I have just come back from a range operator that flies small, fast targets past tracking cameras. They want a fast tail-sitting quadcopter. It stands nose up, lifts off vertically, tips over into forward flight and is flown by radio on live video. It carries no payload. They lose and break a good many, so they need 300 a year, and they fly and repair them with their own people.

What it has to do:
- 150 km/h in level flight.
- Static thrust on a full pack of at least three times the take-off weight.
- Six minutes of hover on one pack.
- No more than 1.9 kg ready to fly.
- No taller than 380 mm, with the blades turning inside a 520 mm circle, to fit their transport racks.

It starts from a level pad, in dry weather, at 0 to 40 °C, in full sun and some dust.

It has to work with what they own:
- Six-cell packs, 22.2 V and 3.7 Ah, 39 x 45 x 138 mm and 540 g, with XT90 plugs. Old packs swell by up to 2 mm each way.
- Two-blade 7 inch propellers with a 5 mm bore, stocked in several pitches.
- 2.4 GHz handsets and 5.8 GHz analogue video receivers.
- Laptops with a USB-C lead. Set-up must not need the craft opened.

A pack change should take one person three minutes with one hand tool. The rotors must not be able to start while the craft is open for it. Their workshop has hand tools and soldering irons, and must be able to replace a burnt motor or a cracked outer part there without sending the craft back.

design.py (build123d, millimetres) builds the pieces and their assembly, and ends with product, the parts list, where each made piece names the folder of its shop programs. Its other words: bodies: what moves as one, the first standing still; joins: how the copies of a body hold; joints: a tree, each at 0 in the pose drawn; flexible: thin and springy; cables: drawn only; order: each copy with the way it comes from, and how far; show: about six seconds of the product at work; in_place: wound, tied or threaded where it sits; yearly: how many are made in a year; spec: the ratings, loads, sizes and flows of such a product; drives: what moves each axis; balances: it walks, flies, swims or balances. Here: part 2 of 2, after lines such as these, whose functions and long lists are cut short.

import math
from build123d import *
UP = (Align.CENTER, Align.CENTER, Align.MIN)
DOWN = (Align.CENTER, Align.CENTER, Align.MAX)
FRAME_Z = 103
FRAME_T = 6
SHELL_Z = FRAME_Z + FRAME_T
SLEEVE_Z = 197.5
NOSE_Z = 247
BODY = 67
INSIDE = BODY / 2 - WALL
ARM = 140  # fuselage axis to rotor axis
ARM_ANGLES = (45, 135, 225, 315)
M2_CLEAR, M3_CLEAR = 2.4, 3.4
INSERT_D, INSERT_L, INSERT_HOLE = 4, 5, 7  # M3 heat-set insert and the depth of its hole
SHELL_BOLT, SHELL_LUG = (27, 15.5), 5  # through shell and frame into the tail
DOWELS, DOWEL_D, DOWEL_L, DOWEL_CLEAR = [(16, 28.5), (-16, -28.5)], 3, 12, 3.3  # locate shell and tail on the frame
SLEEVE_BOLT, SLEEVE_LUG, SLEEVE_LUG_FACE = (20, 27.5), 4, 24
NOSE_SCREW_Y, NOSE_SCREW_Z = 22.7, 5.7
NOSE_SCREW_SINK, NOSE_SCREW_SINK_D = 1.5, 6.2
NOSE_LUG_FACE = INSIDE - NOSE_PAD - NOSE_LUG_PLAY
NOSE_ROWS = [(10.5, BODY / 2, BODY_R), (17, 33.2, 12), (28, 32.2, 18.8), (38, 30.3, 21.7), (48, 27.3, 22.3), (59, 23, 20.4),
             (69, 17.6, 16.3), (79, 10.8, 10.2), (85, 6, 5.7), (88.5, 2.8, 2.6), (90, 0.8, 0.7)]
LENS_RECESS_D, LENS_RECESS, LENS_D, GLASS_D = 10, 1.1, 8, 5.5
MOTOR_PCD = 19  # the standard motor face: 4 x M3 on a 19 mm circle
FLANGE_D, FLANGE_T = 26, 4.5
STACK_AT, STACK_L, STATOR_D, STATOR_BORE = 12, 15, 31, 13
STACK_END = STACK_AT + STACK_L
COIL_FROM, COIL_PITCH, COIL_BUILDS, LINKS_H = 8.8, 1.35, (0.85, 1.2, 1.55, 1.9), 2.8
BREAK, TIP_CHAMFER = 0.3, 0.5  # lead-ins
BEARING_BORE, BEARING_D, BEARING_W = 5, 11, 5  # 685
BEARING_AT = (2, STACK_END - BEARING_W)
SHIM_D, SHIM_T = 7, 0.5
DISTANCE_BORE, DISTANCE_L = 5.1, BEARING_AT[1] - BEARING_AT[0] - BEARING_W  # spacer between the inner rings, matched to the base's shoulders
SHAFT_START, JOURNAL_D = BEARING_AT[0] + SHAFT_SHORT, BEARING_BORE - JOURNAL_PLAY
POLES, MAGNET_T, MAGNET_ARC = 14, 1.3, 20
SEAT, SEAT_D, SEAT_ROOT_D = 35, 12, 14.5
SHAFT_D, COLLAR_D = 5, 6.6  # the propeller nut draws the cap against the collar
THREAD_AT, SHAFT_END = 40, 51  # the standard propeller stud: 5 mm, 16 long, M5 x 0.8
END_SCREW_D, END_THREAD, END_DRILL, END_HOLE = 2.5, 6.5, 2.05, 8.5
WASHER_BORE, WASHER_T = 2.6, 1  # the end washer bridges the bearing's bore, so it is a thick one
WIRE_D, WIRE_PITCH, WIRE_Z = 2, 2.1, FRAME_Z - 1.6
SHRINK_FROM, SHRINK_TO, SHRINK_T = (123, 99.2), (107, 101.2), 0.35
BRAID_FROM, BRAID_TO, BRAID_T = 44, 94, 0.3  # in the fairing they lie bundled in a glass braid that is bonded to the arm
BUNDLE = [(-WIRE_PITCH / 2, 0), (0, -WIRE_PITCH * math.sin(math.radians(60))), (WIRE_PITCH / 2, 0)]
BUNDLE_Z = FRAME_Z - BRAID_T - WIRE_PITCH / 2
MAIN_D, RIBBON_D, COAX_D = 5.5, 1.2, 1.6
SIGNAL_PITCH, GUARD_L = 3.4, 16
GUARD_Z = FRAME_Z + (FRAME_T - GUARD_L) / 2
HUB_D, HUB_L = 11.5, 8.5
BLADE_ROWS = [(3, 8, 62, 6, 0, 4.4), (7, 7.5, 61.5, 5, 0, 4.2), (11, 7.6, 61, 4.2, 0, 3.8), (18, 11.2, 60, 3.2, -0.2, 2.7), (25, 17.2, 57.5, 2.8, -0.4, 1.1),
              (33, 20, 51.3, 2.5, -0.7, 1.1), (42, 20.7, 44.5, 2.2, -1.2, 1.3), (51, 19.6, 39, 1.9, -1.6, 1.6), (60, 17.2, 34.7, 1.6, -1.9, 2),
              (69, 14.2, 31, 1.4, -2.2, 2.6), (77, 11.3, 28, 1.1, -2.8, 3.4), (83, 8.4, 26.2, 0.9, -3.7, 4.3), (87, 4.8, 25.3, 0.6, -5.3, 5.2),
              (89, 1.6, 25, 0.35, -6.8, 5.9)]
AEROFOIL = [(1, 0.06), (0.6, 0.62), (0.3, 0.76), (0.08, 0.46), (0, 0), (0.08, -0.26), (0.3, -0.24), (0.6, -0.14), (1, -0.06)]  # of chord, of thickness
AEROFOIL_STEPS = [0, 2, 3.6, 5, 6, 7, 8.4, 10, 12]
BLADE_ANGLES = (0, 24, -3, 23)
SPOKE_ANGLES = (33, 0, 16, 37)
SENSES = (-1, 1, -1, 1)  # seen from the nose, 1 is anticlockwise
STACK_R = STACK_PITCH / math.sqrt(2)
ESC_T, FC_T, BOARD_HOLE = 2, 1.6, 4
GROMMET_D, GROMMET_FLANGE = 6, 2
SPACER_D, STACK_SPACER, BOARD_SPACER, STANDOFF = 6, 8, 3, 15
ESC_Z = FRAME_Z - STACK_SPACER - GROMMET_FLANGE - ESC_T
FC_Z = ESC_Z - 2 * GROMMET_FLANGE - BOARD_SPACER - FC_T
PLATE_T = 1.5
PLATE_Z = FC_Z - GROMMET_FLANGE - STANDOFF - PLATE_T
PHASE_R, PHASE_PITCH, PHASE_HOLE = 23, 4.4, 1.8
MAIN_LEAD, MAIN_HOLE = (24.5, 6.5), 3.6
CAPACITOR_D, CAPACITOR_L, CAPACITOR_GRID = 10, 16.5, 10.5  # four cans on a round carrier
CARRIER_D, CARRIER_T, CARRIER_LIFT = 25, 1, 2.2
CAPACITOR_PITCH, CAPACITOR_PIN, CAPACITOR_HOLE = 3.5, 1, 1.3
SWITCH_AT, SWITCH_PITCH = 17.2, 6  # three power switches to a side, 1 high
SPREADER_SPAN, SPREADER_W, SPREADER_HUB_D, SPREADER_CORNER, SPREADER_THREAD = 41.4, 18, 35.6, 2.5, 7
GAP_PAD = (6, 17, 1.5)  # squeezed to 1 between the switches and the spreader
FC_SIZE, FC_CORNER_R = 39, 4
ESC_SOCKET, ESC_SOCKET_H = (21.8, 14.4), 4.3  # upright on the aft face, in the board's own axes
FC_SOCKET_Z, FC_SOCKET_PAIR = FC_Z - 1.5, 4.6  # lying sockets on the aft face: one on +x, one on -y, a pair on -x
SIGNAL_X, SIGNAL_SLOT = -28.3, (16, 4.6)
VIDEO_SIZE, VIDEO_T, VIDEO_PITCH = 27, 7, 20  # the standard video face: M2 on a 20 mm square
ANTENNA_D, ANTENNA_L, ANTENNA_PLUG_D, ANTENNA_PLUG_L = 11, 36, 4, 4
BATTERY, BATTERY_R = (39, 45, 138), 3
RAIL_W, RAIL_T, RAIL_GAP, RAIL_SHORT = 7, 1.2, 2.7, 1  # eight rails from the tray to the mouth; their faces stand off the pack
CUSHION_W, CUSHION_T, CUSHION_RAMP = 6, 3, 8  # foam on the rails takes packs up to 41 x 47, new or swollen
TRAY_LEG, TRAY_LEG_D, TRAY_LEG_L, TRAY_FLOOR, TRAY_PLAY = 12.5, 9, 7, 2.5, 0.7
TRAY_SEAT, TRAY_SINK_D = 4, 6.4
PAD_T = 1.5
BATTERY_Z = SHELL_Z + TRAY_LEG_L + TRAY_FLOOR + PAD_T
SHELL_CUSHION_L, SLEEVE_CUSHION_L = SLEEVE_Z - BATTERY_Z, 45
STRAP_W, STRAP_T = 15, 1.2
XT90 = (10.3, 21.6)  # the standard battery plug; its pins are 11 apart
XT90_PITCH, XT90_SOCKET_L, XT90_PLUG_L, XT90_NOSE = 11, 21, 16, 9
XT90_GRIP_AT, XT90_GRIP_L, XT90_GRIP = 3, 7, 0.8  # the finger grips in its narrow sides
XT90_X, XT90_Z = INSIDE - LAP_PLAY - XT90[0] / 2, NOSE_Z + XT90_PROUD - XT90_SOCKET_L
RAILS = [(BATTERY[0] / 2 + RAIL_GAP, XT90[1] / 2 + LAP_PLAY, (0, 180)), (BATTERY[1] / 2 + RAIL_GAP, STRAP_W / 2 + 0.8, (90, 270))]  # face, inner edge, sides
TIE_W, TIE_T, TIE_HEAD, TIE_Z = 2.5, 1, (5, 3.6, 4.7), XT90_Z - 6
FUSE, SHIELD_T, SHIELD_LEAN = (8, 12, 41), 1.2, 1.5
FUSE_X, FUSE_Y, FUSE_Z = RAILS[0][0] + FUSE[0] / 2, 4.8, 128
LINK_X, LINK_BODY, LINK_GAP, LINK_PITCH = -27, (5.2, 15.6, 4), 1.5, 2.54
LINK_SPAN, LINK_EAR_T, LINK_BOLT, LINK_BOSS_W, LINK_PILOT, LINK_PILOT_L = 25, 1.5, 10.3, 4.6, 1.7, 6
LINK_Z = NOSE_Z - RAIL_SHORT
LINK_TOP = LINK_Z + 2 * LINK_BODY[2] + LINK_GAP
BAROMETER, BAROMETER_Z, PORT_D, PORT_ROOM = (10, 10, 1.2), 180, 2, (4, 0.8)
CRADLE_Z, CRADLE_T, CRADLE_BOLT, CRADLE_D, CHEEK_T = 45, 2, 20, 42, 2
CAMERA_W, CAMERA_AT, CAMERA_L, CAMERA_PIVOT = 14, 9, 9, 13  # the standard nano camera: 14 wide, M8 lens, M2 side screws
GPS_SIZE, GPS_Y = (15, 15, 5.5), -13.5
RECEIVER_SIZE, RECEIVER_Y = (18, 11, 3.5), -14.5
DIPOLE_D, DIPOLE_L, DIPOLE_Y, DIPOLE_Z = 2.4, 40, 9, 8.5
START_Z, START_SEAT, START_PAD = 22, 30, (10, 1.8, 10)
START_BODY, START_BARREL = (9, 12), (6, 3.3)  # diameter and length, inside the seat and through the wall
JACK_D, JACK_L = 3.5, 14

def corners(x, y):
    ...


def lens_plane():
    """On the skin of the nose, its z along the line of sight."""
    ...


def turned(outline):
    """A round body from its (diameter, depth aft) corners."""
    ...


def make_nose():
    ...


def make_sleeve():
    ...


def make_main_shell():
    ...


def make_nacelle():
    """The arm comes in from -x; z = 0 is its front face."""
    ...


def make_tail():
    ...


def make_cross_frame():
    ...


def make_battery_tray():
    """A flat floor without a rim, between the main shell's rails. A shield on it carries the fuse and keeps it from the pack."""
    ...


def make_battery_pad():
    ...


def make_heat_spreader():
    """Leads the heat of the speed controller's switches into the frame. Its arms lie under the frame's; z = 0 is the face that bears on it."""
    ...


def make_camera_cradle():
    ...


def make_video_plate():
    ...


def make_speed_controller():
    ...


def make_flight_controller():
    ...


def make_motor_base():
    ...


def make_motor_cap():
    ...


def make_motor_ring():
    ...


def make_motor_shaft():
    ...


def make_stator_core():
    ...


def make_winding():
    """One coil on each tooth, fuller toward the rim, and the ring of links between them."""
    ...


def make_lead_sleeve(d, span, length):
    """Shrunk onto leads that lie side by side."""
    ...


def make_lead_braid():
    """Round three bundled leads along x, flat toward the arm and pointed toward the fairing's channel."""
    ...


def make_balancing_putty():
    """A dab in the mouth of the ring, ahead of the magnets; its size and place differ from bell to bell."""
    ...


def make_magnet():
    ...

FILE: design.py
def make_propeller_anticlockwise():
    with BuildPart() as blade:
        for radius, chord, angle, thickness, sweep, depth in BLADE_ROWS:
            points = [Vector((0.5 - s) * chord, t * thickness).rotate(Axis.Z, angle) + Vector(sweep, -depth) for s, t in AEROFOIL]
            with BuildSketch(Plane.YZ.offset(radius)):
                with BuildLine():
                    add(Edge.make_spline(points, parameters=AEROFOIL_STEPS))
                    Line(points[-1], points[0])
                make_face()
        loft()
    with BuildPart() as propeller:
        Cylinder(HUB_D / 2, HUB_L, align=DOWN)
        with PolarLocations(0, 2):
            add(blade.part)
        Cylinder(SHAFT_D / 2 + 0.02, 2 * HUB_L, align=DOWN, mode=Mode.SUBTRACT)
    return propeller.part


def make_propeller_clockwise():
    with BuildPart() as propeller:
        add(mirror(make_propeller_anticlockwise(), Plane.XZ, mode=Mode.PRIVATE))
    return propeller.part


# ---------------------------------------------------------------- bought units

def make_battery():
    with BuildPart() as pack:
        with BuildSketch():
            RectangleRounded(BATTERY[0], BATTERY[1], BATTERY_R)
        extrude(amount=BATTERY[2])
        fillet(pack.faces().filter_by(Plane.XY).edges(), 1.5)
    return pack.part


def make_battery_strap():
    under = PAD_T + TRAY_FLOOR
    with BuildPart() as strap:
        with BuildSketch(Plane.YZ):
            with Locations((0, (BATTERY[2] - under) / 2)):
                RectangleRounded(BATTERY[1] + 2 * STRAP_T, BATTERY[2] + under + 2 * STRAP_T, STRAP_T)
                Rectangle(BATTERY[1], BATTERY[2] + under, mode=Mode.SUBTRACT)
        extrude(amount=STRAP_W / 2, both=True)
    return strap.part


def make_cushion(length):
    """Foam tape with a slippery film face. Its back lies on x = 0, and its front end is skived."""
    with BuildPart() as cushion:
        with BuildSketch(Plane.XZ):
            Polygon((0, 0), (0, length), (-0.5, length), (-CUSHION_T, length - CUSHION_RAMP), (-CUSHION_T, 0), align=None)
        extrude(amount=CUSHION_W / 2, both=True)
    return cushion.part


def xt90_outline(inset):
    """Square at the plus pin and bevelled at the minus pin, so that it mates one way only."""
    with BuildSketch() as outline:
        Rectangle(XT90[0] - 2 * inset, XT90[1] - 2 * inset)
        chamfer(outline.vertices().group_by(Axis.Y)[0], 2.5 - inset / 2)
    return outline.sketch


def make_battery_socket():
    with BuildPart() as socket:
        extrude(xt90_outline(0), amount=XT90_SOCKET_L)
        extrude(Pos(0, 0, XT90_SOCKET_L) * xt90_outline(1), amount=-XT90_NOSE, mode=Mode.SUBTRACT)
        with GridLocations(0, XT90_PITCH, 1, 2):
            Cylinder(2.25, XT90_SOCKET_L - 1, align=UP)
        with BuildSketch(Plane.YZ):
            side, end = XT90[1] / 2, XT90_GRIP_AT + XT90_GRIP_L
            Polygon((side, XT90_GRIP_AT - 0.1), (side, end), (side - XT90_GRIP, end), (side - XT90_GRIP, XT90_GRIP_AT + XT90_GRIP - 0.1), align=None)
            mirror(about=Plane.YZ)
        extrude(amount=XT90[0], both=True, mode=Mode.SUBTRACT)
    return socket.part


def make_battery_plug():
    with BuildPart() as plug:
        extrude(xt90_outline(0), amount=XT90_PLUG_L)
        extrude(xt90_outline(1.1), amount=-XT90_NOSE)
        with GridLocations(0, XT90_PITCH, 1, 2):
            Cylinder(2.25, XT90_NOSE, align=DOWN, mode=Mode.SUBTRACT)
    return plug.part


def make_main_fuse():
    """The standard MIDI size, with the main lead soldered to its tabs and a sleeve shrunk over all."""
    with BuildPart() as fuse:
        with BuildSketch():
            RectangleRounded(*FUSE[:2], 2)
        extrude(amount=FUSE[2])
        chamfer(fuse.faces().filter_by(Plane.XY).edges(), 1)
    return fuse.part


def make_cable_tie():
    """Drawn round both main leads, its tail cut flush."""
    with BuildPart() as tie:
        with BuildSketch():
            SlotCenterToCenter(XT90_PITCH, MAIN_D + 2 * TIE_T, rotation=90)
            SlotCenterToCenter(XT90_PITCH, MAIN_D, rotation=90, mode=Mode.SUBTRACT)
        extrude(amount=TIE_W / 2, both=True)
        with Locations((0, (XT90_PITCH + MAIN_D + TIE_T + TIE_HEAD[1]) / 2)):
            Box(*TIE_HEAD)
    return tie.part


def make_capacitor():
    """Four cans in parallel on a carrier, which stands on two shouldered pins."""
    with BuildPart() as bank:
        with Locations((0, 0, CARRIER_LIFT + CARRIER_T)):
            with GridLocations(CAPACITOR_GRID, CAPACITOR_GRID, 2, 2):
                Cylinder(CAPACITOR_D / 2, CAPACITOR_L, align=UP)
            fillet(bank.edges().group_by(Axis.Z)[-1], 0.6)
            Cylinder(CARRIER_D / 2, CARRIER_T, align=DOWN)
        with GridLocations(CAPACITOR_PITCH, 0, 2, 1):
            Cylinder(CAPACITOR_PIN, CARRIER_LIFT, align=UP)
            Cylinder(CAPACITOR_PIN / 2, ESC_T + 1, align=DOWN)
    return bank.part


def make_gap_pad():
    with BuildPart() as pad:
        Box(*GAP_PAD, align=DOWN)
    return pad.part


def make_link(pin):
    """Half of the nose's connector, its ears on z = 0: twelve flat contacts, or twelve spring pins as they stand when mated."""
    with BuildPart() as link:
        with BuildSketch():
            RectangleRounded(LINK_BODY[0], LINK_SPAN, 1.5)
            with Locations((0, LINK_BOLT), (0, -LINK_BOLT)):
                Circle(M2_CLEAR / 2, mode=Mode.SUBTRACT)
        extrude(amount=LINK_EAR_T)
        Box(*LINK_BODY, align=UP)
        with Locations((0, 0, LINK_BODY[2])):
            with GridLocations(LINK_PITCH, LINK_PITCH, 2, 6):
                Cylinder(*pin, align=UP)
    return link.part


def make_nose_socket():
    return make_link((0.95, 0.1))


def make_nose_plug():
    return make_link((0.45, LINK_GAP - 0.1))


def make_barometer():
    """Its sensor on the side that is bonded to the wall, its socket on the other."""
    with BuildPart() as unit:
        Box(*BAROMETER, align=UP)
        Box(2, 2, 0.75, align=DOWN)
        with Locations((BAROMETER[0] / 2, 0, BAROMETER[2])):
            Box(4.2, 6, 2.9, align=(Align.MAX, Align.CENTER, Align.MIN))
    return unit.part


def make_video_unit():
    with BuildPart() as unit:
        with BuildSketch():
            RectangleRounded(VIDEO_SIZE, VIDEO_SIZE, 3)
        extrude(amount=-VIDEO_T)
        with Locations((0, 0, -VIDEO_T)):
            with GridLocations(3, 0, 8, 1):  # cooling fins
                Box(1.6, VIDEO_SIZE, 1.5, align=UP, mode=Mode.SUBTRACT)
            Cylinder(ANTENNA_PLUG_D, 1.5, align=UP)
            Cylinder(ANTENNA_PLUG_D / 2, ANTENNA_PLUG_L, align=UP, mode=Mode.SUBTRACT)
        with GridLocations(VIDEO_PITCH, VIDEO_PITCH, 2, 2):
            Cylinder(1, 4.5, align=DOWN, mode=Mode.SUBTRACT)
    return unit.part


def make_video_antenna():
    with BuildPart() as antenna:
        with Locations((0, 0, -ANTENNA_L)):
            Cylinder(ANTENNA_D / 2, ANTENNA_L / 2, align=UP)
        fillet(antenna.edges().filter_by(GeomType.CIRCLE), 2)
        Cylinder(ANTENNA_PLUG_D / 2 + 0.5, ANTENNA_L / 2, align=DOWN)
        Cylinder(ANTENNA_PLUG_D / 2, ANTENNA_PLUG_L, align=UP)
    return antenna.part


def make_camera():
    with BuildPart() as camera:
        with BuildSketch(Plane.XY.offset(-CAMERA_AT)):
            RectangleRounded(CAMERA_W, CAMERA_W, 2)
        extrude(amount=-CAMERA_L)
        with Locations((0, 0, -CAMERA_AT)):
            Cylinder(LENS_D / 2, CAMERA_AT - 0.7, align=UP)
        chamfer(camera.edges().group_by(Axis.Z)[-1], 0.4)
        Cylinder(GLASS_D / 2, 2, align=DOWN, mode=Mode.SUBTRACT)
        for side in (1, -1):
            with Locations(Pos(side * CAMERA_W / 2, 0, -CAMERA_PIVOT) * Rot(0, side * 90, 0)):
                Cylinder(1, 4, align=DOWN, mode=Mode.SUBTRACT)
    return camera.part


def make_lens():
    with BuildPart() as lens:
        with BuildSketch(Plane.XZ):
            with BuildLine():
                Polyline((0, -0.3), (0, -2), (GLASS_D / 2, -2), (GLASS_D / 2, -1.1))
                TangentArc((0, -0.3), (GLASS_D / 2, -1.1), tangent=(1, 0))
            make_face()
        revolve(axis=Axis.Z)
    return lens.part


def make_satellite_receiver():
    with BuildPart() as unit:
        Box(*GPS_SIZE[:2], 2.5, align=UP)
        with BuildSketch():  # ceramic patch antenna
            RectangleRounded(GPS_SIZE[0] - 1, GPS_SIZE[1] - 1, 2)
        extrude(amount=GPS_SIZE[2])
    return unit.part


def make_radio_receiver():
    with BuildPart() as unit:
        Box(*RECEIVER_SIZE, align=DOWN)
        chamfer(unit.edges().group_by(Axis.Z)[0], 0.6)
    return unit.part


def make_dipole():
    with BuildPart() as dipole:
        Cylinder(DIPOLE_D / 2, DIPOLE_L, rotation=(0, 90, 0))
        Cylinder(DIPOLE_D / 2 + 0.8, 8, rotation=(0, 90, 0))
    return dipole.part


def make_start_socket():
    """Its seat lies on z = 0, and its barrel passes the wall."""
    with BuildPart() as socket:
        Cylinder(START_BODY[0] / 2, START_BODY[1], align=DOWN)
        Cylinder(START_BARREL[0] / 2, START_BARREL[1], align=UP)
        with Locations((0, 0, START_BARREL[1])):
            Cylinder(JACK_D / 2 + 0.02, JACK_L + 0.5, align=DOWN, mode=Mode.SUBTRACT)
    return socket.part


def make_start_key():
    """A jack plug under a knob that widens outward, for the fingers."""
    return turned([(0, -9), (9, -9), (9, -6), (7, -3), (7, 0), (JACK_D, 0), (JACK_D, JACK_L - 1.5), (2, JACK_L), (0, JACK_L)])


# ---------------------------------------------------------------- standard parts

def make_ring(bore, outside, length, edge=0):
    """Washers, shims, spacers, sleeves and bearing rings."""
    with BuildPart() as ring:
        Cylinder(outside / 2, length, align=UP)
        if edge:
            chamfer(ring.edges().filter_by(GeomType.CIRCLE), edge)
        Cylinder(bore / 2, length, align=UP, mode=Mode.SUBTRACT)
    return ring.part


def make_insert():
    with BuildPart() as insert:
        Cylinder(INSERT_D / 2, INSERT_L, align=DOWN)
        Cylinder(1.5, INSERT_L, align=DOWN, mode=Mode.SUBTRACT)
    return insert.part


def make_dowel():
    """ISO 2338."""
    with BuildPart() as dowel:
        Cylinder(DOWEL_D / 2, DOWEL_L, align=UP)
        chamfer(dowel.edges().filter_by(GeomType.CIRCLE), BREAK)
    return dowel.part


def make_grommet(board):
    with BuildPart() as grommet:
        with Locations((0, 0, -GROMMET_FLANGE), (0, 0, board)):
            Cylinder(GROMMET_D / 2, GROMMET_FLANGE, align=UP)
        chamfer(grommet.edges().filter_by(GeomType.CIRCLE), 0.3)
        Cylinder(BOARD_HOLE / 2, board, align=UP)
        Cylinder(1.5, 4 * (GROMMET_FLANGE + board), mode=Mode.SUBTRACT)
    return grommet.part


def make_screw(d, length, button=False):
    """ISO 4762 cap screw or ISO 7380 button screw."""
    head, height, key = {(2, False): (3.8, 2, 1.5), (3, False): (5.5, 3, 2.5), (2.5, True): (4.7, 1.4, 1.5), (3, True): (5.7, 1.65, 2)}[d, button]
    with BuildPart() as screw:
        with BuildSketch(Plane.XZ):
            with BuildLine():
                Polyline((0.4 * d, height), (0, height), (0, -length), (0.38 * d, -length), (d / 2, 0.12 * d - length), (d / 2, 0), (head / 2, 0), (head / 2, 0.15 * height))
                if button:
                    RadiusArc((head / 2, 0.15 * height), (0.4 * d, height), -0.6 * head)
                else:
                    Polyline((head / 2, 0.15 * height), (head / 2, 0.9 * height), (0.45 * head, height), (0.4 * d, height))
            make_face()
        revolve(axis=Axis.Z)
        with BuildSketch(Plane.XY.offset(height)):
            RegularPolygon(key / 2, 6, major_radius=False)
        extrude(amount=-0.55 * height, mode=Mode.SUBTRACT)
    return screw.part


def make_tapping_screw():
    """ISO 7049, 2.2 x 6.5."""
    with BuildPart() as screw:
        Cylinder(2.1, 1.8, align=UP)
        fillet(screw.edges().group_by(Axis.Z)[-1], 0.9)
        Cylinder(1.1, 4.7, align=DOWN)
        with Locations((0, 0, -4.7)):
            Cone(0.2, 1.1, 1.8, align=DOWN)
        with Locations((0, 0, 1.8)):
            for angle in (0, 90):
                Box(2, 0.5, 1, rotation=(0, 0, angle), align=DOWN, mode=Mode.SUBTRACT)
    return screw.part


def make_lock_nut():
    """ISO 7040 M5."""
    with BuildPart() as nut:
        Cylinder(4.62, 4.7, align=UP)
        chamfer(nut.edges().filter_by(GeomType.CIRCLE), 0.5)
        with BuildSketch():
            RegularPolygon(4, 6, major_radius=False)
        extrude(amount=4.7, mode=Mode.INTERSECT)
        Cylinder(3.75, 6.2, align=UP)
        fillet(nut.edges().group_by(Axis.Z)[-1], 0.9)
        Cylinder(2.5, 6.2, align=UP, mode=Mode.SUBTRACT)
    return nut.part


# ---------------------------------------------------------------- places

FLIP = Rot(180, 0, 0)
MOTORS = [Pos(Vector(ARM, 0, FRAME_Z).rotate(Axis.Z, a)) for a in ARM_ANGLES]
BELLS = [m * Rot(0, 0, a) for m, a in zip(MOTORS, SPOKE_ANGLES)]
HUBS = [m * Pos(0, 0, -SEAT) * Rot(0, 0, a) for m, a in zip(MOTORS, BLADE_ANGLES)]
STUDS = [Pos(p.position) for p in PolarLocations(STACK_R, 4)]
BOARDS = Rot(0, 0, ARM_ANGLES[0])
CAMERA = Pos(0, 0, NOSE_Z) * lens_plane().location
CRADLE = Pos(0, 0, NOSE_Z + CRADLE_Z)
START = Pos(0, -START_SEAT, NOSE_Z + START_Z) * Rot(90, 0, 0)
SHRINK_WAY = (SHRINK_TO[0] - SHRINK_FROM[0], 0, SHRINK_TO[1] - SHRINK_FROM[1])
SHRINK = Plane((SHRINK_FROM[0], 0, SHRINK_FROM[1]), x_dir=(0, 1, 0), z_dir=SHRINK_WAY).location
CUSHIONS = [Rot(0, 0, a) * Pos(face, s * (edge + RAIL_W / 2)) for face, edge, sides in RAILS for a in sides for s in (1, -1)]
LINKS = [Pos(LINK_X, 0, LINK_Z), Pos(LINK_X, 0, LINK_TOP) * FLIP]


def nose_screw_places(x):
    return [Pos(px, py, NOSE_Z + NOSE_SCREW_Z) * Rot(0, math.copysign(90, px), 0) for px, py in corners(x, NOSE_SCREW_Y)]


if __name__ == "__main__":
    base, cap, ring, shaft = make_motor_base(), make_motor_cap(), make_motor_ring(), make_motor_shaft()
    core, winding, magnet = make_stator_core(), make_winding(), make_magnet()
    lead_sleeve, main_sleeve = make_lead_sleeve(WIRE_D, 2 * WIRE_PITCH, math.dist(SHRINK_FROM, SHRINK_TO)), make_ring(MAIN_D + 0.1, MAIN_D + 0.1 + 2 * SHRINK_T, GUARD_L)
    braid, putty, gap_pad, tapping_screw = make_lead_braid(), make_balancing_putty(), make_gap_pad(), make_tapping_screw()
    shell_cushion, sleeve_cushion = make_cushion(SHELL_CUSHION_L), make_cushion(SLEEVE_CUSHION_L)
    outer_ring, inner_ring = make_ring(7.3, BEARING_D, BEARING_W, 0.3), make_ring(BEARING_BORE, 6.9, BEARING_W)
    shim, washer, bearing_spacer = make_ring(SHAFT_D, SHIM_D, SHIM_T), make_ring(WASHER_BORE, SHIM_D, WASHER_T), make_ring(DISTANCE_BORE, SHIM_D, DISTANCE_L, 0.2)
    clockwise, anticlockwise, nut = make_propeller_clockwise(), make_propeller_anticlockwise(), make_lock_nut()
    nacelle, insert, dowel, long_grommet, grommet = make_nacelle(), make_insert(), make_dowel(), make_grommet(ESC_T), make_grommet(FC_T)
    stack_spacer, board_spacer, standoff = make_ring(3, SPACER_D, STACK_SPACER, 0.2), make_ring(3.2, SPACER_D, BOARD_SPACER, 0.2), make_ring(3, SPACER_D, STANDOFF, 0.2)
    end_screw, motor_screw, shell_screw, stack_screw = make_screw(2.5, 6, True), make_screw(3, 10), make_screw(3, 16), make_screw(3, 35)
    sleeve_screw, tray_screw, button_screw, small_screw = make_screw(3, 8), make_screw(3, 16, True), make_screw(3, 6, True), make_screw(2, 5)
    assembly = Compound(children=[
        Pos(0, 0, FRAME_Z) * make_cross_frame(),  # Cross frame-1
        Pos(0, 0, 0) * make_tail(),  # Tail-1
        Pos(0, 0, SHELL_Z) * make_main_shell(),  # Main shell-1
        Pos(0, 0, SLEEVE_Z) * make_sleeve(),  # Sleeve-1
        Pos(0, 0, NOSE_Z) * make_nose(),  # Nose-1
        *[Rot(0, 0, a) * Pos(ARM, 0, SHELL_Z) * nacelle for a in ARM_ANGLES],  # Nacelle
        *[Pos(x, y, FRAME_Z + (FRAME_T - DOWEL_L) / 2) * dowel for x, y in DOWELS],  # Dowel
        *[Pos(x, y, FRAME_Z) * insert for x, y in corners(*SHELL_BOLT)],  # Insert
        *[Pos(x, y, SLEEVE_Z) * insert for x, y in corners(*SLEEVE_BOLT)],  # Insert
        *[place * insert for place in nose_screw_places(NOSE_LUG_FACE)],  # Insert
        *[CRADLE * Pos(x, 0, CRADLE_T) * FLIP * insert for x in (CRADLE_BOLT, -CRADLE_BOLT)],  # Insert
        *[Pos(x, y, SHELL_Z + SHELL_LUG) * shell_screw for x, y in corners(*SHELL_BOLT)],  # Shell screw
        *[Pos(x, y, SLEEVE_Z + SLEEVE_LUG) * sleeve_screw for x, y in corners(*SLEEVE_BOLT)],  # Sleeve screw
        *[place * button_screw for place in nose_screw_places(BODY / 2 - NOSE_SCREW_SINK)],  # Nose screw
        *[m * base for m in MOTORS],  # Motor base
        *[m * core for m in MOTORS],  # Stator core
        *[m * winding for m in MOTORS],  # Winding
        *[Rot(0, 0, a) * SHRINK * lead_sleeve for a in ARM_ANGLES],  # Lead sleeve
        *[Rot(0, 0, a) * Pos(BRAID_FROM, 0, BUNDLE_Z) * braid for a in ARM_ANGLES],  # Lead braid
        *[m * Pos(0, 0, -depth - BEARING_W) * outer_ring for m in MOTORS for depth in BEARING_AT],  # Bearing outer ring
        *[m * Pos(0, 0, -depth - BEARING_W) * inner_ring for m in MOTORS for depth in BEARING_AT],  # Bearing inner ring
        *[m * Pos(0, 0, -BEARING_AT[1]) * bearing_spacer for m in MOTORS],  # Bearing spacer
        *[b * shaft for b in BELLS],  # Motor shaft
        *[b * cap for b in BELLS],  # Motor cap
        *[b * ring for b in BELLS],  # Motor ring
        *[b * Rot(0, 0, 360 * k / POLES) * magnet for b in BELLS for k in range(POLES)],  # Magnet
        *[b * putty for b in BELLS],  # Balancing putty
        *[b * Pos(0, 0, -STACK_END - SHIM_T) * shim for b in BELLS],  # Shim
        *[b * Pos(0, 0, -BEARING_AT[0]) * washer for b in BELLS],  # Shaft washer
        *[b * Pos(0, 0, WASHER_T - BEARING_AT[0]) * end_screw for b in BELLS],  # Shaft screw
        *[m * Rot(0, 0, 90 * k) * Pos(MOTOR_PCD / 2, 0, FRAME_T) * motor_screw for m in MOTORS for k in range(4)],  # Motor screw
        *[h * clockwise for h in HUBS[0::2]],  # Propeller clockwise
        *[h * anticlockwise for h in HUBS[1::2]],  # Propeller anticlockwise
        *[m * Pos(0, 0, -SEAT - HUB_L) * FLIP * nut for m in MOTORS],  # Propeller nut
        *[s * Pos(0, 0, SHELL_Z) * stack_screw for s in STUDS],  # Stack screw
        *[s * Pos(0, 0, FRAME_Z - STACK_SPACER) * stack_spacer for s in STUDS],  # Stack spacer
        Pos(0, 0, FRAME_Z) * make_heat_spreader(),  # Heat spreader-1
        *[Rot(0, 0, a) * Pos(SWITCH_AT, 0, FRAME_Z - STACK_SPACER) * gap_pad for a in ARM_ANGLES],  # Gap pad
        *[s * Pos(0, 0, ESC_Z) * long_grommet for s in STUDS],  # Long grommet
        *[s * Pos(0, 0, FC_Z) * grommet for s in STUDS],  # Grommet
        BOARDS * Pos(0, 0, ESC_Z) * make_speed_controller(),  # Speed controller-1
        BOARDS * Pos(0, 0, ESC_Z + ESC_T) * make_capacitor(),  # Capacitor-1
        *[s * Pos(0, 0, ESC_Z - GROMMET_FLANGE - BOARD_SPACER) * board_spacer for s in STUDS],  # Board spacer
        BOARDS * Pos(0, 0, FC_Z) * make_flight_controller(),  # Flight controller-1
        *[s * Pos(0, 0, PLATE_Z + PLATE_T) * standoff for s in STUDS],  # Standoff
        BOARDS * Pos(0, 0, PLATE_Z) * make_video_plate(),  # Video plate-1
        *[s * Pos(0, 0, PLATE_Z) * FLIP * button_screw for s in STUDS],  # Plate screw
        BOARDS * Pos(0, 0, PLATE_Z) * make_video_unit(),  # Video unit-1
        *[BOARDS * Pos(x, y, PLATE_Z + PLATE_T) * small_screw for x, y in corners(VIDEO_PITCH / 2, VIDEO_PITCH / 2)],  # Video screw
        Pos(0, 0, PLATE_Z - VIDEO_T) * make_video_antenna(),  # Video antenna-1
        Pos(0, 0, SHELL_Z) * make_battery_tray(),  # Battery tray-1
        *[Pos(x, y, SHELL_Z + TRAY_SEAT) * tray_screw for x, y in corners(TRAY_LEG, TRAY_LEG)],  # Tray screw
        Pos(0, 0, BATTERY_Z - PAD_T) * make_battery_pad(),  # Battery pad-1
        *[Pos(0, 0, BATTERY_Z) * place * shell_cushion for place in CUSHIONS],  # Shell cushion
        *[Pos(0, 0, SLEEVE_Z) * place * sleeve_cushion for place in CUSHIONS],  # Sleeve cushion
        Pos(0, 0, BATTERY_Z) * make_battery(),  # Battery-1
        Pos(0, 0, BATTERY_Z) * make_battery_strap(),  # Battery strap-1
        *[Pos(MAIN_LEAD[0], s * MAIN_LEAD[1], GUARD_Z) * main_sleeve for s in (1, -1)],  # Main lead sleeve
        Pos(SIGNAL_X, 0, GUARD_Z) * Rot(0, 0, 90) * make_lead_sleeve(COAX_D, 3 * SIGNAL_PITCH, GUARD_L),  # Signal lead sleeve-1
        Pos(-INSIDE, 0, BAROMETER_Z) * Rot(0, 90, 0) * make_barometer(),  # Barometer-1
        LINKS[0] * make_nose_socket(),  # Nose socket-1
        LINKS[1] * make_nose_plug(),  # Nose plug-1
        *[link * Pos(0, y, LINK_EAR_T) * tapping_screw for link in LINKS for y in (LINK_BOLT, -LINK_BOLT)],  # Connector screw
        Pos(FUSE_X, FUSE_Y, FUSE_Z) * make_main_fuse(),  # Main fuse-1
        Pos(XT90_X, 0, TIE_Z) * make_cable_tie(),  # Cable tie-1
        Pos(XT90_X, 0, XT90_Z) * make_battery_socket(),  # Battery socket-1
        Pos(XT90_X, 0, XT90_Z + XT90_SOCKET_L) * make_battery_plug(),  # Battery plug-1
        CRADLE * make_camera_cradle(),  # Camera cradle-1
        *[CRADLE * Pos(x, 0, 0) * FLIP * button_screw for x in (CRADLE_BOLT, -CRADLE_BOLT)],  # Cradle screw
        CAMERA * make_camera(),  # Camera-1
        CAMERA * make_lens(),  # Lens-1
        *[CAMERA * Pos(side * (CAMERA_W / 2 + CHEEK_T), 0, -CAMERA_PIVOT) * Rot(0, side * 90, 0) * small_screw for side in (1, -1)],  # Camera screw
        CRADLE * Pos(0, GPS_Y, CRADLE_T) * make_satellite_receiver(),  # Satellite receiver-1
        CRADLE * Pos(0, RECEIVER_Y, 0) * make_radio_receiver(),  # Radio receiver-1
        CRADLE * Pos(0, DIPOLE_Y, DIPOLE_Z) * make_dipole(),  # Dipole-1
        START * make_start_socket(),  # Start socket-1
        START * Pos(0, 0, START_BARREL[1]) * make_start_key(),  # Start key-1
    ])


# ---------------------------------------------------------------- product

def copies(name, count, first=1):
    return [f"{name}-{k}" for k in range(first, first + count)]


def tapped(d, pitch, *holes):
    return [{"male": False, "d": d, "pitch": pitch, "from": list(a), "to": list(b)} for a, b in holes]


def printed(folder, material):
    return {"folder": folder, "material": material, "finish": "#303032 plastic"}


def black_screw(name):
    return {"bought": name, "finish": "blackened steel"}


def spacer(length, grams):
    return {"bought": f"aluminium round spacer M3 x {length}, threaded, outside 6", "material": "aluminium", "finish": "plain aluminium", "grams": grams,
            "threads": tapped(3, 0.5, ((0, 0, 0), (0, 0, length)))}

def grommet_for(board):
    return {"bought": f"silicone damping grommet M3, for a 4 mm hole in a {board} mm board", "material": "silicone", "finish": "yellow rubber", "grams": 0.1}


def way(turn, *points):
    """(point, heading) pairs of a lead, given in axes that are turned about the fuselage."""
    return [["airframe", *[[round(c, 2) for c in Vector(v).rotate(Axis.Z, turn)] for v in pair]] for pair in points]


def lead(d, colour, *ways):
    return {"d": d, "finish": f"{colour} rubber", "through": [p for w in ways for p in w]}


def through_frame(lane):
    """A signal lead's way past the speed controller and through the frame's slot."""
    return way(0, *[((SIGNAL_X, lane * SIGNAL_PITCH, z), FORE) for z in (ESC_Z, BATTERY_Z)])


def up_to_link(lane):
    """On from there between two rails, past the barometer, to the socket in the sleeve."""
    y = (lane - 0.5) * 2 * LINK_PITCH
    return through_frame(lane) + way(0, *[((LINK_X + 1.5, y, z), FORE) for z in (BAROMETER_Z - 10, SLEEVE_Z)], ((LINK_X, y, LINK_Z), FORE))


def from_link(lane):
    return way(0, *[((LINK_X, (lane - 0.5) * 2 * LINK_PITCH, z), FORE) for z in (LINK_TOP, LINK_TOP + 8)])


def shrink_sleeve(size):
    return {"bought": f"heat-shrink sleeve {size} mm, 16 long", "material": "polyolefin", "finish": "black rubber", "grams": 0.1, "flexible": True}


def motor_steps(k):
    """Bell and stator of motor k, built aside. The finished bell is spun on the balancing machine and trimmed with putty to G6.3, 0.16 g mm."""
    bearing = lambda n: [f"Bearing outer ring-{n}", f"Bearing inner ring-{n}"]
    return [{"group": f"bell {k}", "steps": [{"put": [f"Motor cap-{k}"]}, ahead([f"Motor shaft-{k}"], 25), ahead([f"Motor ring-{k}"], 30),
                                            ahead(copies("Magnet", POLES, POLES * (k - 1) + 1), 30), ahead([f"Balancing putty-{k}"], 15),
                                            ahead([f"Shim-{k}"], 30)]},
            {"group": f"stator {k}", "steps": [{"put": [f"Stator core-{k}"]}, {"put": [f"Winding-{k}"], "in_place": "wound"}]},
            {"group": f"motor {k}", "steps": [{"put": [f"Motor base-{k}"]}, ahead(bearing(2 * k - 1), 12), behind([f"Bearing spacer-{k}"], 25),
                                             behind(bearing(2 * k), 12), behind([f"@stator {k}"], 25),
                                             behind([f"@bell {k}"], 32), ahead([f"Shaft washer-{k}"], 6), ahead([f"Shaft screw-{k}"], 12)]},
            behind([f"@motor {k}"], 15)]


def ahead(names, travel):
    return {"put": names, "from": [0, 0, 1], "travel": travel}


def behind(names, travel):
    return {"put": names, "from": [0, 0, -1], "travel": travel}


def beside(names, side, travel):
    return {"put": names, "from": [side, 0, 0], "travel": travel}


def from_bay(names, side, travel):
    """Let down the middle of the bay, and then moved out to the wall on that side."""
    x, y, _ = (round(c) for c in Vector(-12, 0).rotate(Axis.Z, side))
    return {"put": names, "path": [[x, y, 0], [x, y, travel]]}


def cushions(name, travel):
    return [from_bay(copies(name, 2, 2 * k + 1), side, travel) for k, side in enumerate(side for _, _, sides in RAILS for side in sides)]


def foam_tape(length, grams):
    return {"bought": f"soft polyurethane foam tape {CUSHION_W} x {CUSHION_T}, self-adhesive, with a PET film face, {length} long", "material": "foam",
            "finish": "black rubber", "grams": grams}


FORE, AFT = (0, 0, 1), (0, 0, -1)
SIGHT = lens_plane().z_dir
PACK_TOP, PLUG_TOP, LOOP_R = BATTERY_Z + BATTERY[2], XT90_Z + XT90_SOCKET_L + XT90_PLUG_L, 17
ESC_FRONT = ESC_Z + ESC_T
CRADLE_AT = NOSE_Z + CRADLE_Z
ROTORS = range(1, 5)
# At full throttle on a full pack the propeller holds the motor to about 19,000 rpm and 45 A
VOLTS, KV, IDLE_AMPS, RATED_AMPS, PEAK_AMPS, TOP_RPM = 22.2, 900, 1.5, 24, 45, 19000
TORQUE_PER_AMP = 60 / (2 * math.pi * KV)
THRUST = 16.5  # the most that a rotor gives, in newtons; 15 at a standstill

product = {
    "name": "Rocket-shaped pusher quadcopter",
    "yearly": 300,
    "balances": True,  # it flies; on its fins it tips at about 20 degrees, and in more than 14 m/s of wind it starts from a stand
    "pieces": {
        "Cross frame": {"folder": "cross_frame", "material": "aluminium 7075-T6", "finish": "#38383a anodised"},
        "Video plate": {"folder": "video_plate", "material": "aluminium 5052-H32", "finish": "black anodised"},  # it spreads the video unit's heat
        "Heat spreader": {"folder": "heat_spreader", "material": "aluminium 6061-T6", "finish": "plain aluminium",
                          "threads": tapped(3, 0.5, *[((x, y, 0), (x, y, -SPREADER_THREAD)) for x, y in corners(TRAY_LEG, TRAY_LEG)])},
        "Tail": printed("tail", "ASA"),
        "Main shell": printed("main_shell", "ASA"),
        "Nacelle": printed("nacelle", "ASA"),
        "Sleeve": printed("sleeve", "ASA"),
        "Nose": printed("nose", "ASA"),
        "Battery tray": printed("battery_tray", "PA12"),
        "Camera cradle": printed("camera_cradle", "PA12"),
        "Battery pad": {"folder": "battery_pad", "material": "rubber EPDM", "finish": "black rubber"},
        "Motor base": {"folder": "motor_base", "material": "aluminium 7075-T6", "finish": "red anodised",
                       "threads": tapped(3, 0.5, *[(p.position, p.position - Vector(0, 0, FLANGE_T)) for p in PolarLocations(MOTOR_PCD / 2, 4)])},
        "Motor cap": {"folder": "motor_cap", "material": "aluminium 7075-T6", "finish": "black anodised"},
        "Motor ring": {"folder": "motor_ring", "material": "structural steel S355", "finish": "blackened steel"},
        "Motor shaft": {"folder": "motor_shaft", "material": "stainless steel 420", "finish": "stainless steel",
                        "threads": [{"male": True, "d": SHAFT_D, "pitch": 0.8, "from": [0, 0, -SHAFT_END], "to": [0, 0, -THREAD_AT]},
                                    *tapped(END_SCREW_D, 0.45, ((0, 0, -SHAFT_START), (0, 0, -SHAFT_START - END_THREAD)))]},
        "Speed controller": {"folder": "speed_controller", "material": "FR4", "finish": "green"},
        "Flight controller": {"folder": "flight_controller", "material": "FR4", "finish": "green"},
        "Stator core": {"bought": "motor stator core 3115, 12 slots, bonded 0.2 mm laminations, epoxy coated", "material": "laminated silicon steel",
                        "finish": "dark grey paint", "grams": 41},
        "Winding": {"bought": f"three-phase motor winding, enamelled copper wire, 200 C, 6 turns a tooth in delta, {KV} KV, 25.2 V", "material": "copper", "finish": "copper",
                    "grams": 19},
        "Lead sleeve": shrink_sleeve(6),
        "Lead braid": {"bought": "glass braid sleeving 4 mm, silicone coated, 50 long", "material": "glass fibre", "finish": "black fabric", "grams": 0.3, "flexible": True},
        "Main lead sleeve": shrink_sleeve(8),
        "Signal lead sleeve": shrink_sleeve(10),
        "Magnet": {"bought": "neodymium arc magnet N48SH, 15 x 6 x 1.3", "material": "neodymium", "finish": "nickel", "grams": 0.84},
        "Balancing putty": {"bought": "two-part epoxy balancing putty", "material": "epoxy", "finish": "blue plastic", "grams": 0.02},
        "Bearing outer ring": {"bought": "BEARING 685"},
        "Bearing inner ring": {"bought": "BEARING 685"},
        "Bearing spacer": {"bought": "bearing spacer tube 5 x 7 x 15, aluminium", "material": "aluminium", "finish": "plain aluminium", "grams": 0.73},
        "Shim": {"bought": "motor shim 5 x 7 x 0.5, steel", "material": "steel", "finish": "steel", "grams": 0.07},
        "Shaft washer": {"bought": "motor shaft end washer 2.6 x 7 x 1, hardened steel", "material": "steel", "finish": "steel", "grams": 0.26},
        # screws in steel and aluminium are set with thread locker; those in inserts carry a nylon patch, as thread locker crazes the prints
        "Shaft screw": black_screw("ISO7380 M2.5x6"),
        "Motor screw": black_screw("ISO4762 M3x10"),
        "Propeller clockwise": {"bought": "propeller 7 x 10, two blades, clockwise, 5 mm bore", "material": "glass-filled nylon", "finish": "#77787a plastic", "grams": 7.5},
        "Propeller anticlockwise": {"bought": "propeller 7 x 10, two blades, anticlockwise, 5 mm bore", "material": "glass-filled nylon", "finish": "#77787a plastic", "grams": 7.5},
        "Propeller nut": black_screw("ISO7040 M5"),
        "Insert": {"bought": "INSERT M3x5"},
        "Dowel": {"bought": "ISO2338 3x12"},
        "Shell screw": black_screw("ISO4762 M3x16"),
        "Sleeve screw": black_screw("ISO4762 M3x8"),
        "Nose screw": black_screw("ISO7380 M3x6"),
        "Stack screw": {**black_screw("socket cap screw M3 x 35, fully threaded"), "material": "steel", "grams": 2.1,
                        "threads": [{"male": True, "d": 3, "pitch": 0.5, "from": [0, 0, -35], "to": [0, 0, 0]}]},
        "Plate screw": black_screw("ISO7380 M3x6"),
        "Tray screw": black_screw("ISO7380 M3x16"),
        "Connector screw": {"bought": "TAPPING 2.2x6.5"},
        "Cradle screw": black_screw("ISO7380 M3x6"),
        "Video screw": black_screw("ISO4762 M2x5"),
        "Camera screw": black_screw("ISO4762 M2x5"),
        "Stack spacer": spacer(STACK_SPACER, 0.48),
        "Standoff": spacer(STANDOFF, 0.91),
        "Board spacer": {"bought": "aluminium round spacer M3 x 3, plain, outside 6", "material": "aluminium", "finish": "plain aluminium", "grams": 0.16},
        "Long grommet": grommet_for(ESC_T),
        "Grommet": grommet_for(FC_T),
        "Capacitor": {"bought": "capacitor bank 880 uF 50 V, four hybrid polymer cans 10 x 16.5, 20 A ripple", "material": "aluminium", "finish": "plain aluminium", "grams": 10},
        "Gap pad": {"bought": "thermal pad 17 x 6 x 1.5, insulating silicone, 6 W/mK", "material": "silicone", "finish": "grey rubber", "grams": 0.4},
        "Video unit": {"bought": "analogue video transmitter 5.8 GHz, 9 V 5 W, with a 5 V outlet for the camera, 20 x 20 mounting", "material": "aluminium", "finish": "grey anodised", "grams": 14,
                       "threads": tapped(2, 0.4, *[((x, y, 0), (x, y, -4.5)) for x, y in corners(VIDEO_PITCH / 2, VIDEO_PITCH / 2)])},
        "Video antenna": {"bought": "stub antenna 5.8 GHz with push-on coaxial plug", "material": "plastic", "finish": "black plastic", "grams": 2.5},
        "Battery": {"bought": "lithium polymer battery pack 6S, 22.2 V, 3700 mAh, 60 C, with balance lead", "material": "lithium polymer", "finish": "blue plastic", "grams": 540},
        "Shell cushion": foam_tape(SHELL_CUSHION_L, 0.15),
        "Sleeve cushion": foam_tape(SLEEVE_CUSHION_L, 0.1),
        "Battery strap": {"bought": "hook-and-loop battery strap 15 x 450", "material": "fabric", "finish": "black fabric", "grams": 6},
        "Main fuse": {"bought": "MIDI fuse 125 A 32 V, sleeved", "material": "copper and nylon", "finish": "black plastic", "grams": 6},
        "Cable tie": {"bought": "cable tie 2.5 x 100, nylon, 80 N", "material": "pa66", "finish": "black plastic", "grams": 0.3, "flexible": True},
        "Battery socket": {"bought": "XT90 connector, male, 90 A, 180 A for seconds", "material": "nylon and brass", "finish": "yellow plastic", "grams": 7},
        "Battery plug": {"bought": "XT90 connector, female, 90 A, 180 A for seconds", "material": "nylon and brass", "finish": "yellow plastic", "grams": 8},
        "Nose socket": {"bought": "spring-pin connector, 12 ways, 2.54 mm, flanged: contact half", "material": "nylon and brass", "finish": "black plastic", "grams": 0.9},
        "Nose plug": {"bought": "spring-pin connector, 12 ways, 2.54 mm, flanged: pin half, pressed in 1 mm", "material": "nylon and brass", "finish": "black plastic", "grams": 1.1},
        "Barometer": {"bought": "barometric pressure sensor module, I2C, 5 V 0.01 W", "material": "plastic", "finish": "green plastic", "grams": 0.5},
        "Camera": {"bought": "nano video camera 14 mm with M8 lens, composite video, 5 V", "material": "plastic", "finish": "black plastic", "grams": 3.4,
                   "threads": tapped(2, 0.4, *[((s * CAMERA_W / 2, 0, -CAMERA_PIVOT), (s * (CAMERA_W / 2 - 4), 0, -CAMERA_PIVOT)) for s in (1, -1)])},
        "Lens": {"bought": "nano video camera 14 mm with M8 lens, composite video, 5 V", "material": "glass", "finish": "clear", "grams": 0.1},
        "Satellite receiver": {"bought": "satellite positioning module with patch antenna, 5 V 0.2 W", "material": "ceramic", "finish": "#b89a6a plastic", "grams": 2.7},
        "Radio receiver": {"bought": "radio control receiver 2.4 GHz, 5 V 0.5 W", "material": "plastic", "finish": "dark grey plastic", "grams": 1},
        "Dipole": {"bought": "dipole antenna 2.4 GHz on a coaxial lead", "material": "plastic", "finish": "black plastic", "grams": 0.6},
        "Start socket": {"bought": "jack socket 3.5 mm, two poles, gold-plated, for a panel", "material": "nylon and brass", "finish": "black plastic", "grams": 1.5},
        "Start key": {"bought": "jack plug 3.5 mm, two poles, gold-plated, bridged, with a red knob", "material": "nylon and brass", "finish": "red plastic", "grams": 1.5},
    },
    "bodies": {
        "airframe": ["Cross frame-1"],
        **{f"rotor {k}": [*[f"{name}-{k}" for name in ("Motor shaft", "Motor cap", "Motor ring", "Balancing putty", "Shim", "Bearing spacer", "Shaft washer", "Shaft screw",
                                                            "Propeller nut")],
                          f"Propeller {'anticlockwise' if SENSES[k - 1] > 0 else 'clockwise'}-{(k + 1) // 2}",
                          *copies("Bearing inner ring", 2, 2 * k - 1), *copies("Magnet", POLES, POLES * (k - 1) + 1)] for k in ROTORS},
    },
    "joins": [
        # the knurled inserts are melted in with a hot iron
        *[[name, host, "press"] for host, names in (("Tail-1", copies("Insert", 4)), ("Main shell-1", copies("Insert", 4, 5)), ("Sleeve-1", copies("Insert", 4, 9)),
                                                    ("Nose-1", copies("Insert", 2, 13))) for name in names],
        *[join for k in ROTORS for join in (
            [f"Stator core-{k}", f"Motor base-{k}", "glue"], [f"Winding-{k}", f"Stator core-{k}", "tie"],  # wound on and varnished
            # ring and bearings are pressed in wet with retaining compound, which holds them hot and cold
            [f"Motor shaft-{k}", f"Motor cap-{k}", "press"], [f"Motor ring-{k}", f"Motor cap-{k}", "press"],
            *[[name, f"Motor base-{k}", "press"] for name in copies("Bearing outer ring", 2, 2 * k - 1)],
            *[[name, f"Motor ring-{k}", "glue"] for name in (*copies("Magnet", POLES, POLES * (k - 1) + 1), f"Balancing putty-{k}")],
            [f"Lead braid-{k}", "Cross frame-1", "glue"], [f"Gap pad-{k}", "Heat spreader-1", "glue"])],
        *[[name, "Cross frame-1", "press"] for name in copies("Dowel", 2)],  # m6 in H7, a light drive fit; shell and tail shut them in
        *[[name, "Cross frame-1", "snap"] for name in copies("Nacelle", 4)],
        ["Lens-1", "Camera-1", "glue"],  # as sold: the glass is fast in its barrel
        ["Capacitor-1", "Speed controller-1", "solder"],  # and steadied by a bead of silicone
        ["Video antenna-1", "Video unit-1", "press"],  # a snap-on coaxial plug
        ["Battery pad-1", "Battery tray-1", "glue"],
        *[[name, host, "glue"] for kind, host in (("Shell cushion", "Main shell-1"), ("Sleeve cushion", "Sleeve-1")) for name in copies(kind, len(CUSHIONS))],
        ["Barometer-1", "Main shell-1", "glue"],  # with a closed bead, so that it feels the port's pressure only
        ["Battery strap-1", "Battery tray-1", "tie"],
        ["Battery strap-1", "Battery-1", "tie"],  # closed by hook and loop on the pack's front end
        ["Cable tie-1", "Sleeve-1", "tie"],
        ["Battery socket-1", "Sleeve-1", "glue"],  # slid onto its two tongues, which take the pull of unplugging, and bedded in epoxy
        ["Battery plug-1", "Battery socket-1", "press"],  # plugged by hand and held by its contacts
        # these three sit on double-sided foam tape
        ["Main fuse-1", "Battery tray-1", "glue"],
        ["Satellite receiver-1", "Camera cradle-1", "glue"],
        ["Radio receiver-1", "Camera cradle-1", "glue"],
        ["Dipole-1", "Camera cradle-1", "snap"],
        ["Start socket-1", "Nose-1", "glue"],  # from inside, so that its body takes the pull on the key
        ["Start key-1", "Start socket-1", "press"],  # held by the socket's spring contacts
    ],
    "joints": [{"name": f"rotor {k}", "type": "hinge", "on": "airframe", "moves": f"rotor {k}", "at": list(MOTORS[k - 1].position), "axis": [0, 0, 1]} for k in ROTORS],
    "drives": [{"joint": f"rotor {k}", "by": [f"Stator core-{k}", f"Motor ring-{k}"], "rated": round((RATED_AMPS - IDLE_AMPS) * TORQUE_PER_AMP, 2),
                "peak": round((PEAK_AMPS - IDLE_AMPS) * TORQUE_PER_AMP, 2), "speed": TOP_RPM * 6, "brake": False} for k in ROTORS],
    # Rails: 22.2 V (25.2 full) from the pack through the XT90 plug, 10 AWG leads and a 125 A fuse against shorts to the speed controller,
    #   27.5 A in a hover and 75 A at rated torque. All that hangs on this rail bears 45 V or more, above the 42 V at which the surge diode clamps.
    #   Each of its four bridges drives one motor through three 16 AWG leads, 24 A, 45 A peak; its own 12 V and 3.3 V feed gate drivers and processors.
    #   Each bridge has a shunt: its processor limits the current to 45 A and stops a blocked rotor, and a comparator shuts its switches at 62 A.
    #   A seven-way ribbon takes 22.2 V (0.5 A, behind a 2 A fuse) and the sum of the four currents to the flight controller, and brings back the four throttle signals.
    #   The flight controller holds that sum to 80 A, lets 180 A pass for 5 s at most, and reports amps and charge used to the pilot.
    #   It makes 9 V, 1 A (video unit, on a five-way ribbon; off until the pilot switches it on by radio),
    #   5 V, 0.5 A (radio receiver on a four-way ribbon; satellite receiver and barometer on a six-way one that forks; buzzer) and 3.3 V, 0.2 A (processor, inertial sensor).
    #   Its converter and its USB socket each feed the 5 V through a diode, so that USB never reaches the pack's rail.
    #   The camera's screened lead brings 5 V and ground from the video unit, and takes back composite video and its return.
    #   Camera, radio receiver and satellite receiver each cross the nose's seam on four of the twelve spring pins.
    # The flight controller watches the pack's voltage and sounds its buzzer when it is low; a flight pack has no cut-out, which would stop the motors in the air.
    # There are no brakes or encoders. Disarming by radio or a lost link stops the motors; the XT90 plug cuts everything.
    #   The radio receiver is in the nose, so the craft can't be armed while the nose is off.
    #   The receiver's signal is looped through the start key on a two-way lead, so the craft can't be armed by radio while the key is out.
    #   The flight controller arms only if the handset's switch is thrown after the signal has come.
    "cables": [
        *[lead(WIRE_D, "black", way(angle, ((ARM - COIL_FROM - 0.8, k * WIRE_PITCH, FRAME_Z - STACK_AT + 1.9), (-0.25, 0, 1)),
                                    *[((r, k * WIRE_PITCH, z), SHRINK_WAY) for r, z in (SHRINK_FROM, SHRINK_TO)],
                                    *[((r, y, BUNDLE_Z + z), (-1, 0, 0)) for r in (BRAID_TO, BRAID_FROM)],
                                    ((PHASE_R + 9, k * WIRE_PITCH, WIRE_Z), (-1, 0, 0)), ((PHASE_R, k * PHASE_PITCH, ESC_FRONT), AFT)))
          for angle in ARM_ANGLES for k, (y, z) in enumerate(BUNDLE, -1)],
        lead(MAIN_D, "red", way(0, ((*MAIN_LEAD, ESC_FRONT), FORE), ((*MAIN_LEAD, GUARD_Z + GUARD_L - 2), FORE), ((FUSE_X, FUSE_Y, FUSE_Z), FORE))),
        lead(MAIN_D, "red", way(0, ((FUSE_X, FUSE_Y, FUSE_Z + FUSE[2]), FORE), ((FUSE_X + 1, FUSE_Y, FUSE_Z + FUSE[2] + 1.5 * CUSHION_RAMP), FORE),
                                *[((XT90_X, XT90_PITCH / 2, z), FORE) for z in (SLEEVE_Z, XT90_Z)])),
        lead(MAIN_D, "black", way(0, *[((MAIN_LEAD[0], -MAIN_LEAD[1], z), FORE) for z in (ESC_FRONT, BATTERY_Z)],
                                  *[((XT90_X, -XT90_PITCH / 2, z), FORE) for z in (SLEEVE_Z, XT90_Z)])),
        *[lead(MAIN_D, colour, way(0, ((XT90_X, s * XT90_PITCH / 2, PLUG_TOP), FORE), ((XT90_X - LOOP_R, s * XT90_PITCH / 2, PLUG_TOP + LOOP_R), (-1, 0, 0)),
                                   *[((XT90_X - 2 * LOOP_R, s * XT90_PITCH / 2, z), AFT) for z in (PLUG_TOP, PACK_TOP)]))
          for s, colour in ((1, "red"), (-1, "black"))],
        lead(RIBBON_D, "white", way(ARM_ANGLES[0], ((*ESC_SOCKET, ESC_Z), AFT), ((*ESC_SOCKET, ESC_Z - ESC_SOCKET_H), AFT), ((25.5, 6, FC_SOCKET_Z), (0.2, -1, 0)),
                                    ((FC_SIZE / 2, 0, FC_SOCKET_Z), (-1, 0, 0)))),
        lead(RIBBON_D, "white", way(ARM_ANGLES[0], ((0, -FC_SIZE / 2, FC_SOCKET_Z), (0, -1, 0)), ((0, -27, 72), AFT), ((0, -VIDEO_SIZE / 2, PLATE_Z - 3), (0, 1, 0)))),
        lead(RIBBON_D, "white", way(ARM_ANGLES[0], ((-FC_SIZE / 2, FC_SOCKET_PAIR, FC_SOCKET_Z), (-1, 0, 0))),
             way(0, ((-24, -9, FC_SOCKET_Z - 1), (-0.5, 0.85, 0)), ((-28.3, -1, FC_SOCKET_Z + 2), (-0.2, 0.6, 0.8))), up_to_link(0.5)),
        lead(RIBBON_D, "white", way(ARM_ANGLES[0], ((-FC_SIZE / 2, 1.5 - FC_SOCKET_PAIR, FC_SOCKET_Z), (-1, 0, 0))),
             way(0, ((-19, -18, FC_SOCKET_Z), (-1, 0.3, 0)), ((-26, -9, FC_SOCKET_Z + 2), (-0.4, 0.8, 0.4))), up_to_link(-0.5)),
        lead(RIBBON_D, "white", way(ARM_ANGLES[0], ((-FC_SIZE / 2, -1.5 - FC_SOCKET_PAIR, FC_SOCKET_Z), (-1, 0, 0))),
             way(0, ((-19, -21, FC_SOCKET_Z), (-1, 0.2, 0)), ((-27, -12, FC_SOCKET_Z + 2), (-0.3, 0.8, 0.5))), through_frame(-1.5),
             way(0, ((BAROMETER[2] + 1.5 - INSIDE, 0, BAROMETER_Z - BAROMETER[0] / 2), FORE))),
        lead(COAX_D, "grey", way(ARM_ANGLES[0], ((-5, VIDEO_SIZE / 2, PLATE_Z - 3), (0, 1, 0))), way(0, ((-23, 11, 70), (-0.4, -0.2, 0.9))), up_to_link(1.5)),
        lead(RIBBON_D, "white", from_link(0.5), way(0, ((-20, -10, CRADLE_AT - 10), (0.4, -0.5, 0.8)), ((-RECEIVER_SIZE[0] / 2, RECEIVER_Y, CRADLE_AT - 2), (1, 0, 0)))),
        lead(RIBBON_D, "white", from_link(-0.5),
             way(0, ((-19, -14, CRADLE_AT - 1), FORE), ((-13, GPS_Y, CRADLE_AT + 4.5), (1, 0, 0)), ((-GPS_SIZE[0] / 2, GPS_Y, CRADLE_AT + 4), (1, 0, 0)))),
        lead(COAX_D, "grey", from_link(1.5), way(0, ((-8, 16, CRADLE_AT), (0.4, 0.1, 0.9)), (CAMERA.position - SIGHT * (CAMERA_AT + CAMERA_L), SIGHT))),
        lead(1.1, "grey", way(0, ((0, RECEIVER_Y + RECEIVER_SIZE[1] / 2, CRADLE_AT - 2), (0, 1, 0)), ((0, DIPOLE_Y + 3, CRADLE_AT - 2), (0, 1, 0)),
                              ((0, DIPOLE_Y + 8, CRADLE_AT + 3), FORE), ((0, DIPOLE_Y + 2, CRADLE_AT + DIPOLE_Z), (0, -1, 0)))),
        lead(RIBBON_D, "white", way(0, ((RECEIVER_SIZE[0] / 2, RECEIVER_Y, CRADLE_AT - 2), (1, 0, 0)), ((12.5, -12.5, CRADLE_AT - 12), (-0.2, 0.1, -1)),
                                    ((0, START_BODY[1] - START_SEAT, NOSE_Z + START_Z), (0, -1, 0)))),
    ],
    # For a change of pack the start key is drawn, and the nose lifts clean off. The boards are set up through the window in the tail.
    # A motor's screws are reached through its nacelle's windows; for its leads, a long driver reaches the shell screws, which free the tail.
    "order": [
        {"put": ["Cross frame-1"]},
        ahead(copies("Dowel", 2), 12),
        *[step for k in ROTORS for step in motor_steps(k)],
        ahead(copies("Motor screw", 16), 15),
        {"put": [*copies("Lead sleeve", 4), *copies("Lead braid", 4)], "in_place": "threaded"},
        ahead(copies("Nacelle", 4), 16),
        ahead(copies("Stack screw", 4), 40),
        behind(copies("Stack spacer", 4), 35),
        {"group": "tray", "steps": [{"put": ["Battery tray-1"]}, ahead(["Battery pad-1"], 65)]},
        ahead(["@tray"], 10),
        {"group": "spreader", "steps": [{"put": ["Heat spreader-1"]}, behind(copies("Gap pad", 4), 5)]},
        behind(["@spreader"], 35),
        ahead(copies("Tray screw", 4), 85),
        beside(["Main fuse-1"], 1, 10),
        {"put": [*copies("Main lead sleeve", 2), "Signal lead sleeve-1"], "in_place": "threaded"},
        # The main leads are soldered on the bench, with the board on a preheater. The motor leads are pushed through once it is seated,
        # and soldered from its open aft face, where each pad joins its own small pour only
        {"group": "speed controller", "steps": [{"put": ["Speed controller-1"]}, ahead(["Capacitor-1"], 6), behind(copies("Long grommet", 4), 8)]},
        behind(["@speed controller"], 45),
        behind(copies("Board spacer", 4), 20),
        {"group": "flight controller", "steps": [{"put": ["Flight controller-1"]}, behind(copies("Grommet", 4), 8)]},
        behind(["@flight controller"], 16),
        behind(copies("Standoff", 4), 10),
        {"group": "video", "steps": [{"put": ["Video plate-1"]}, behind(["Video unit-1"], 5), ahead(copies("Video screw", 4), 8), behind(["Video antenna-1"], 8)]},
        behind(["@video"], 8),
        behind(copies("Plate screw", 4), 16),
        {"group": "tail", "steps": [{"put": ["Tail-1"]}, ahead(copies("Insert", 4), 8)]},
        behind(["@tail"], 90),
        {"group": "shell", "steps": [{"put": ["Main shell-1"]}, ahead(copies("Insert", 4, 5), 8), from_bay(["Barometer-1"], 180, 35), *cushions("Shell cushion", 90)]},
        ahead(["@shell"], 75),
        ahead(copies("Shell screw", 4), 110),
        {"group": "sleeve", "steps": [{"put": ["Sleeve-1"]}, beside(["Insert-9", "Insert-12"], 1, 10), beside(["Insert-10", "Insert-11"], -1, 10),
                                      *cushions("Sleeve cushion", 65)]},
        ahead(["@sleeve"], 12),
        ahead(copies("Sleeve screw", 4), 68),
        ahead(["Nose socket-1"], 15),
        ahead(copies("Connector screw", 2), 20),
        from_bay(["Battery socket-1"], 0, 35),
        {"put": ["Cable tie-1"], "in_place": "tied"},
        # the propellers go on before there is a pack in the craft
        behind([*copies("Propeller clockwise", 2), *copies("Propeller anticlockwise", 2)], 25),
        behind(copies("Propeller nut", 4), 10),  # 1.5 N m, with the bell held; the nylon ring locks them in either sense of rotation
        ahead(["Battery-1"], 140),
        {"put": ["Battery strap-1"], "in_place": "tied"},  # it went in under the tray and has lain open until now
        {"group": "cradle", "steps": [{"put": ["Camera cradle-1"]}, ahead(["Satellite receiver-1"], 8), behind(["Radio receiver-1"], 8), ahead(["Dipole-1"], 8),
                                      ahead(["Camera-1", "Lens-1"], 25), beside(["Camera screw-1"], 1, 8), beside(["Camera screw-2"], -1, 8)]},
        {"group": "nose", "steps": [{"put": ["Nose-1"]}, behind(copies("Insert", 2, 13), 55),
                                    {"put": ["@cradle"], "path": [list(SIGHT * -4.5), [0, 0, -80]]}, behind(copies("Cradle screw", 2), 55),
                                    from_bay(["Start socket-1"], 270, -45),
                                    behind(["Nose plug-1"], 15), behind(copies("Connector screw", 2, 3), 20)]},
        ahead(["Battery plug-1"], 35),
        ahead(["@nose"], 30),
        beside(["Nose screw-1", "Nose screw-4"], 1, 10),
        beside(["Nose screw-2", "Nose screw-3"], -1, 10),
        {"put": ["Start key-1"], "from": [0, -1, 0], "travel": 20},  # always last
    ],
    "show": [{"move": {f"rotor {k}": SENSES[k - 1] * 360 for k in ROTORS}, "seconds": 1.5},
             {"move": {f"rotor {k}": SENSES[k - 1] * 2160 for k in ROTORS}, "seconds": 2.5, "steady": True},
             {"move": {f"rotor {k}": SENSES[k - 1] * (4320 if SENSES[k - 1] > 0 else 3240) for k in ROTORS}, "seconds": 2, "steady": True}],
    "spec": {
        "grams": 1690,
        "size": [None, None, NOSE_Z + NOSE_ROWS[-1][0]],
        "volts": VOLTS,
        "loads": [{"on": f"Motor base-{k}", "newtons": THRUST, "way": [0, 0, 1], "at": list(MOTORS[k - 1].position)} for k in ROTORS],
    },
}
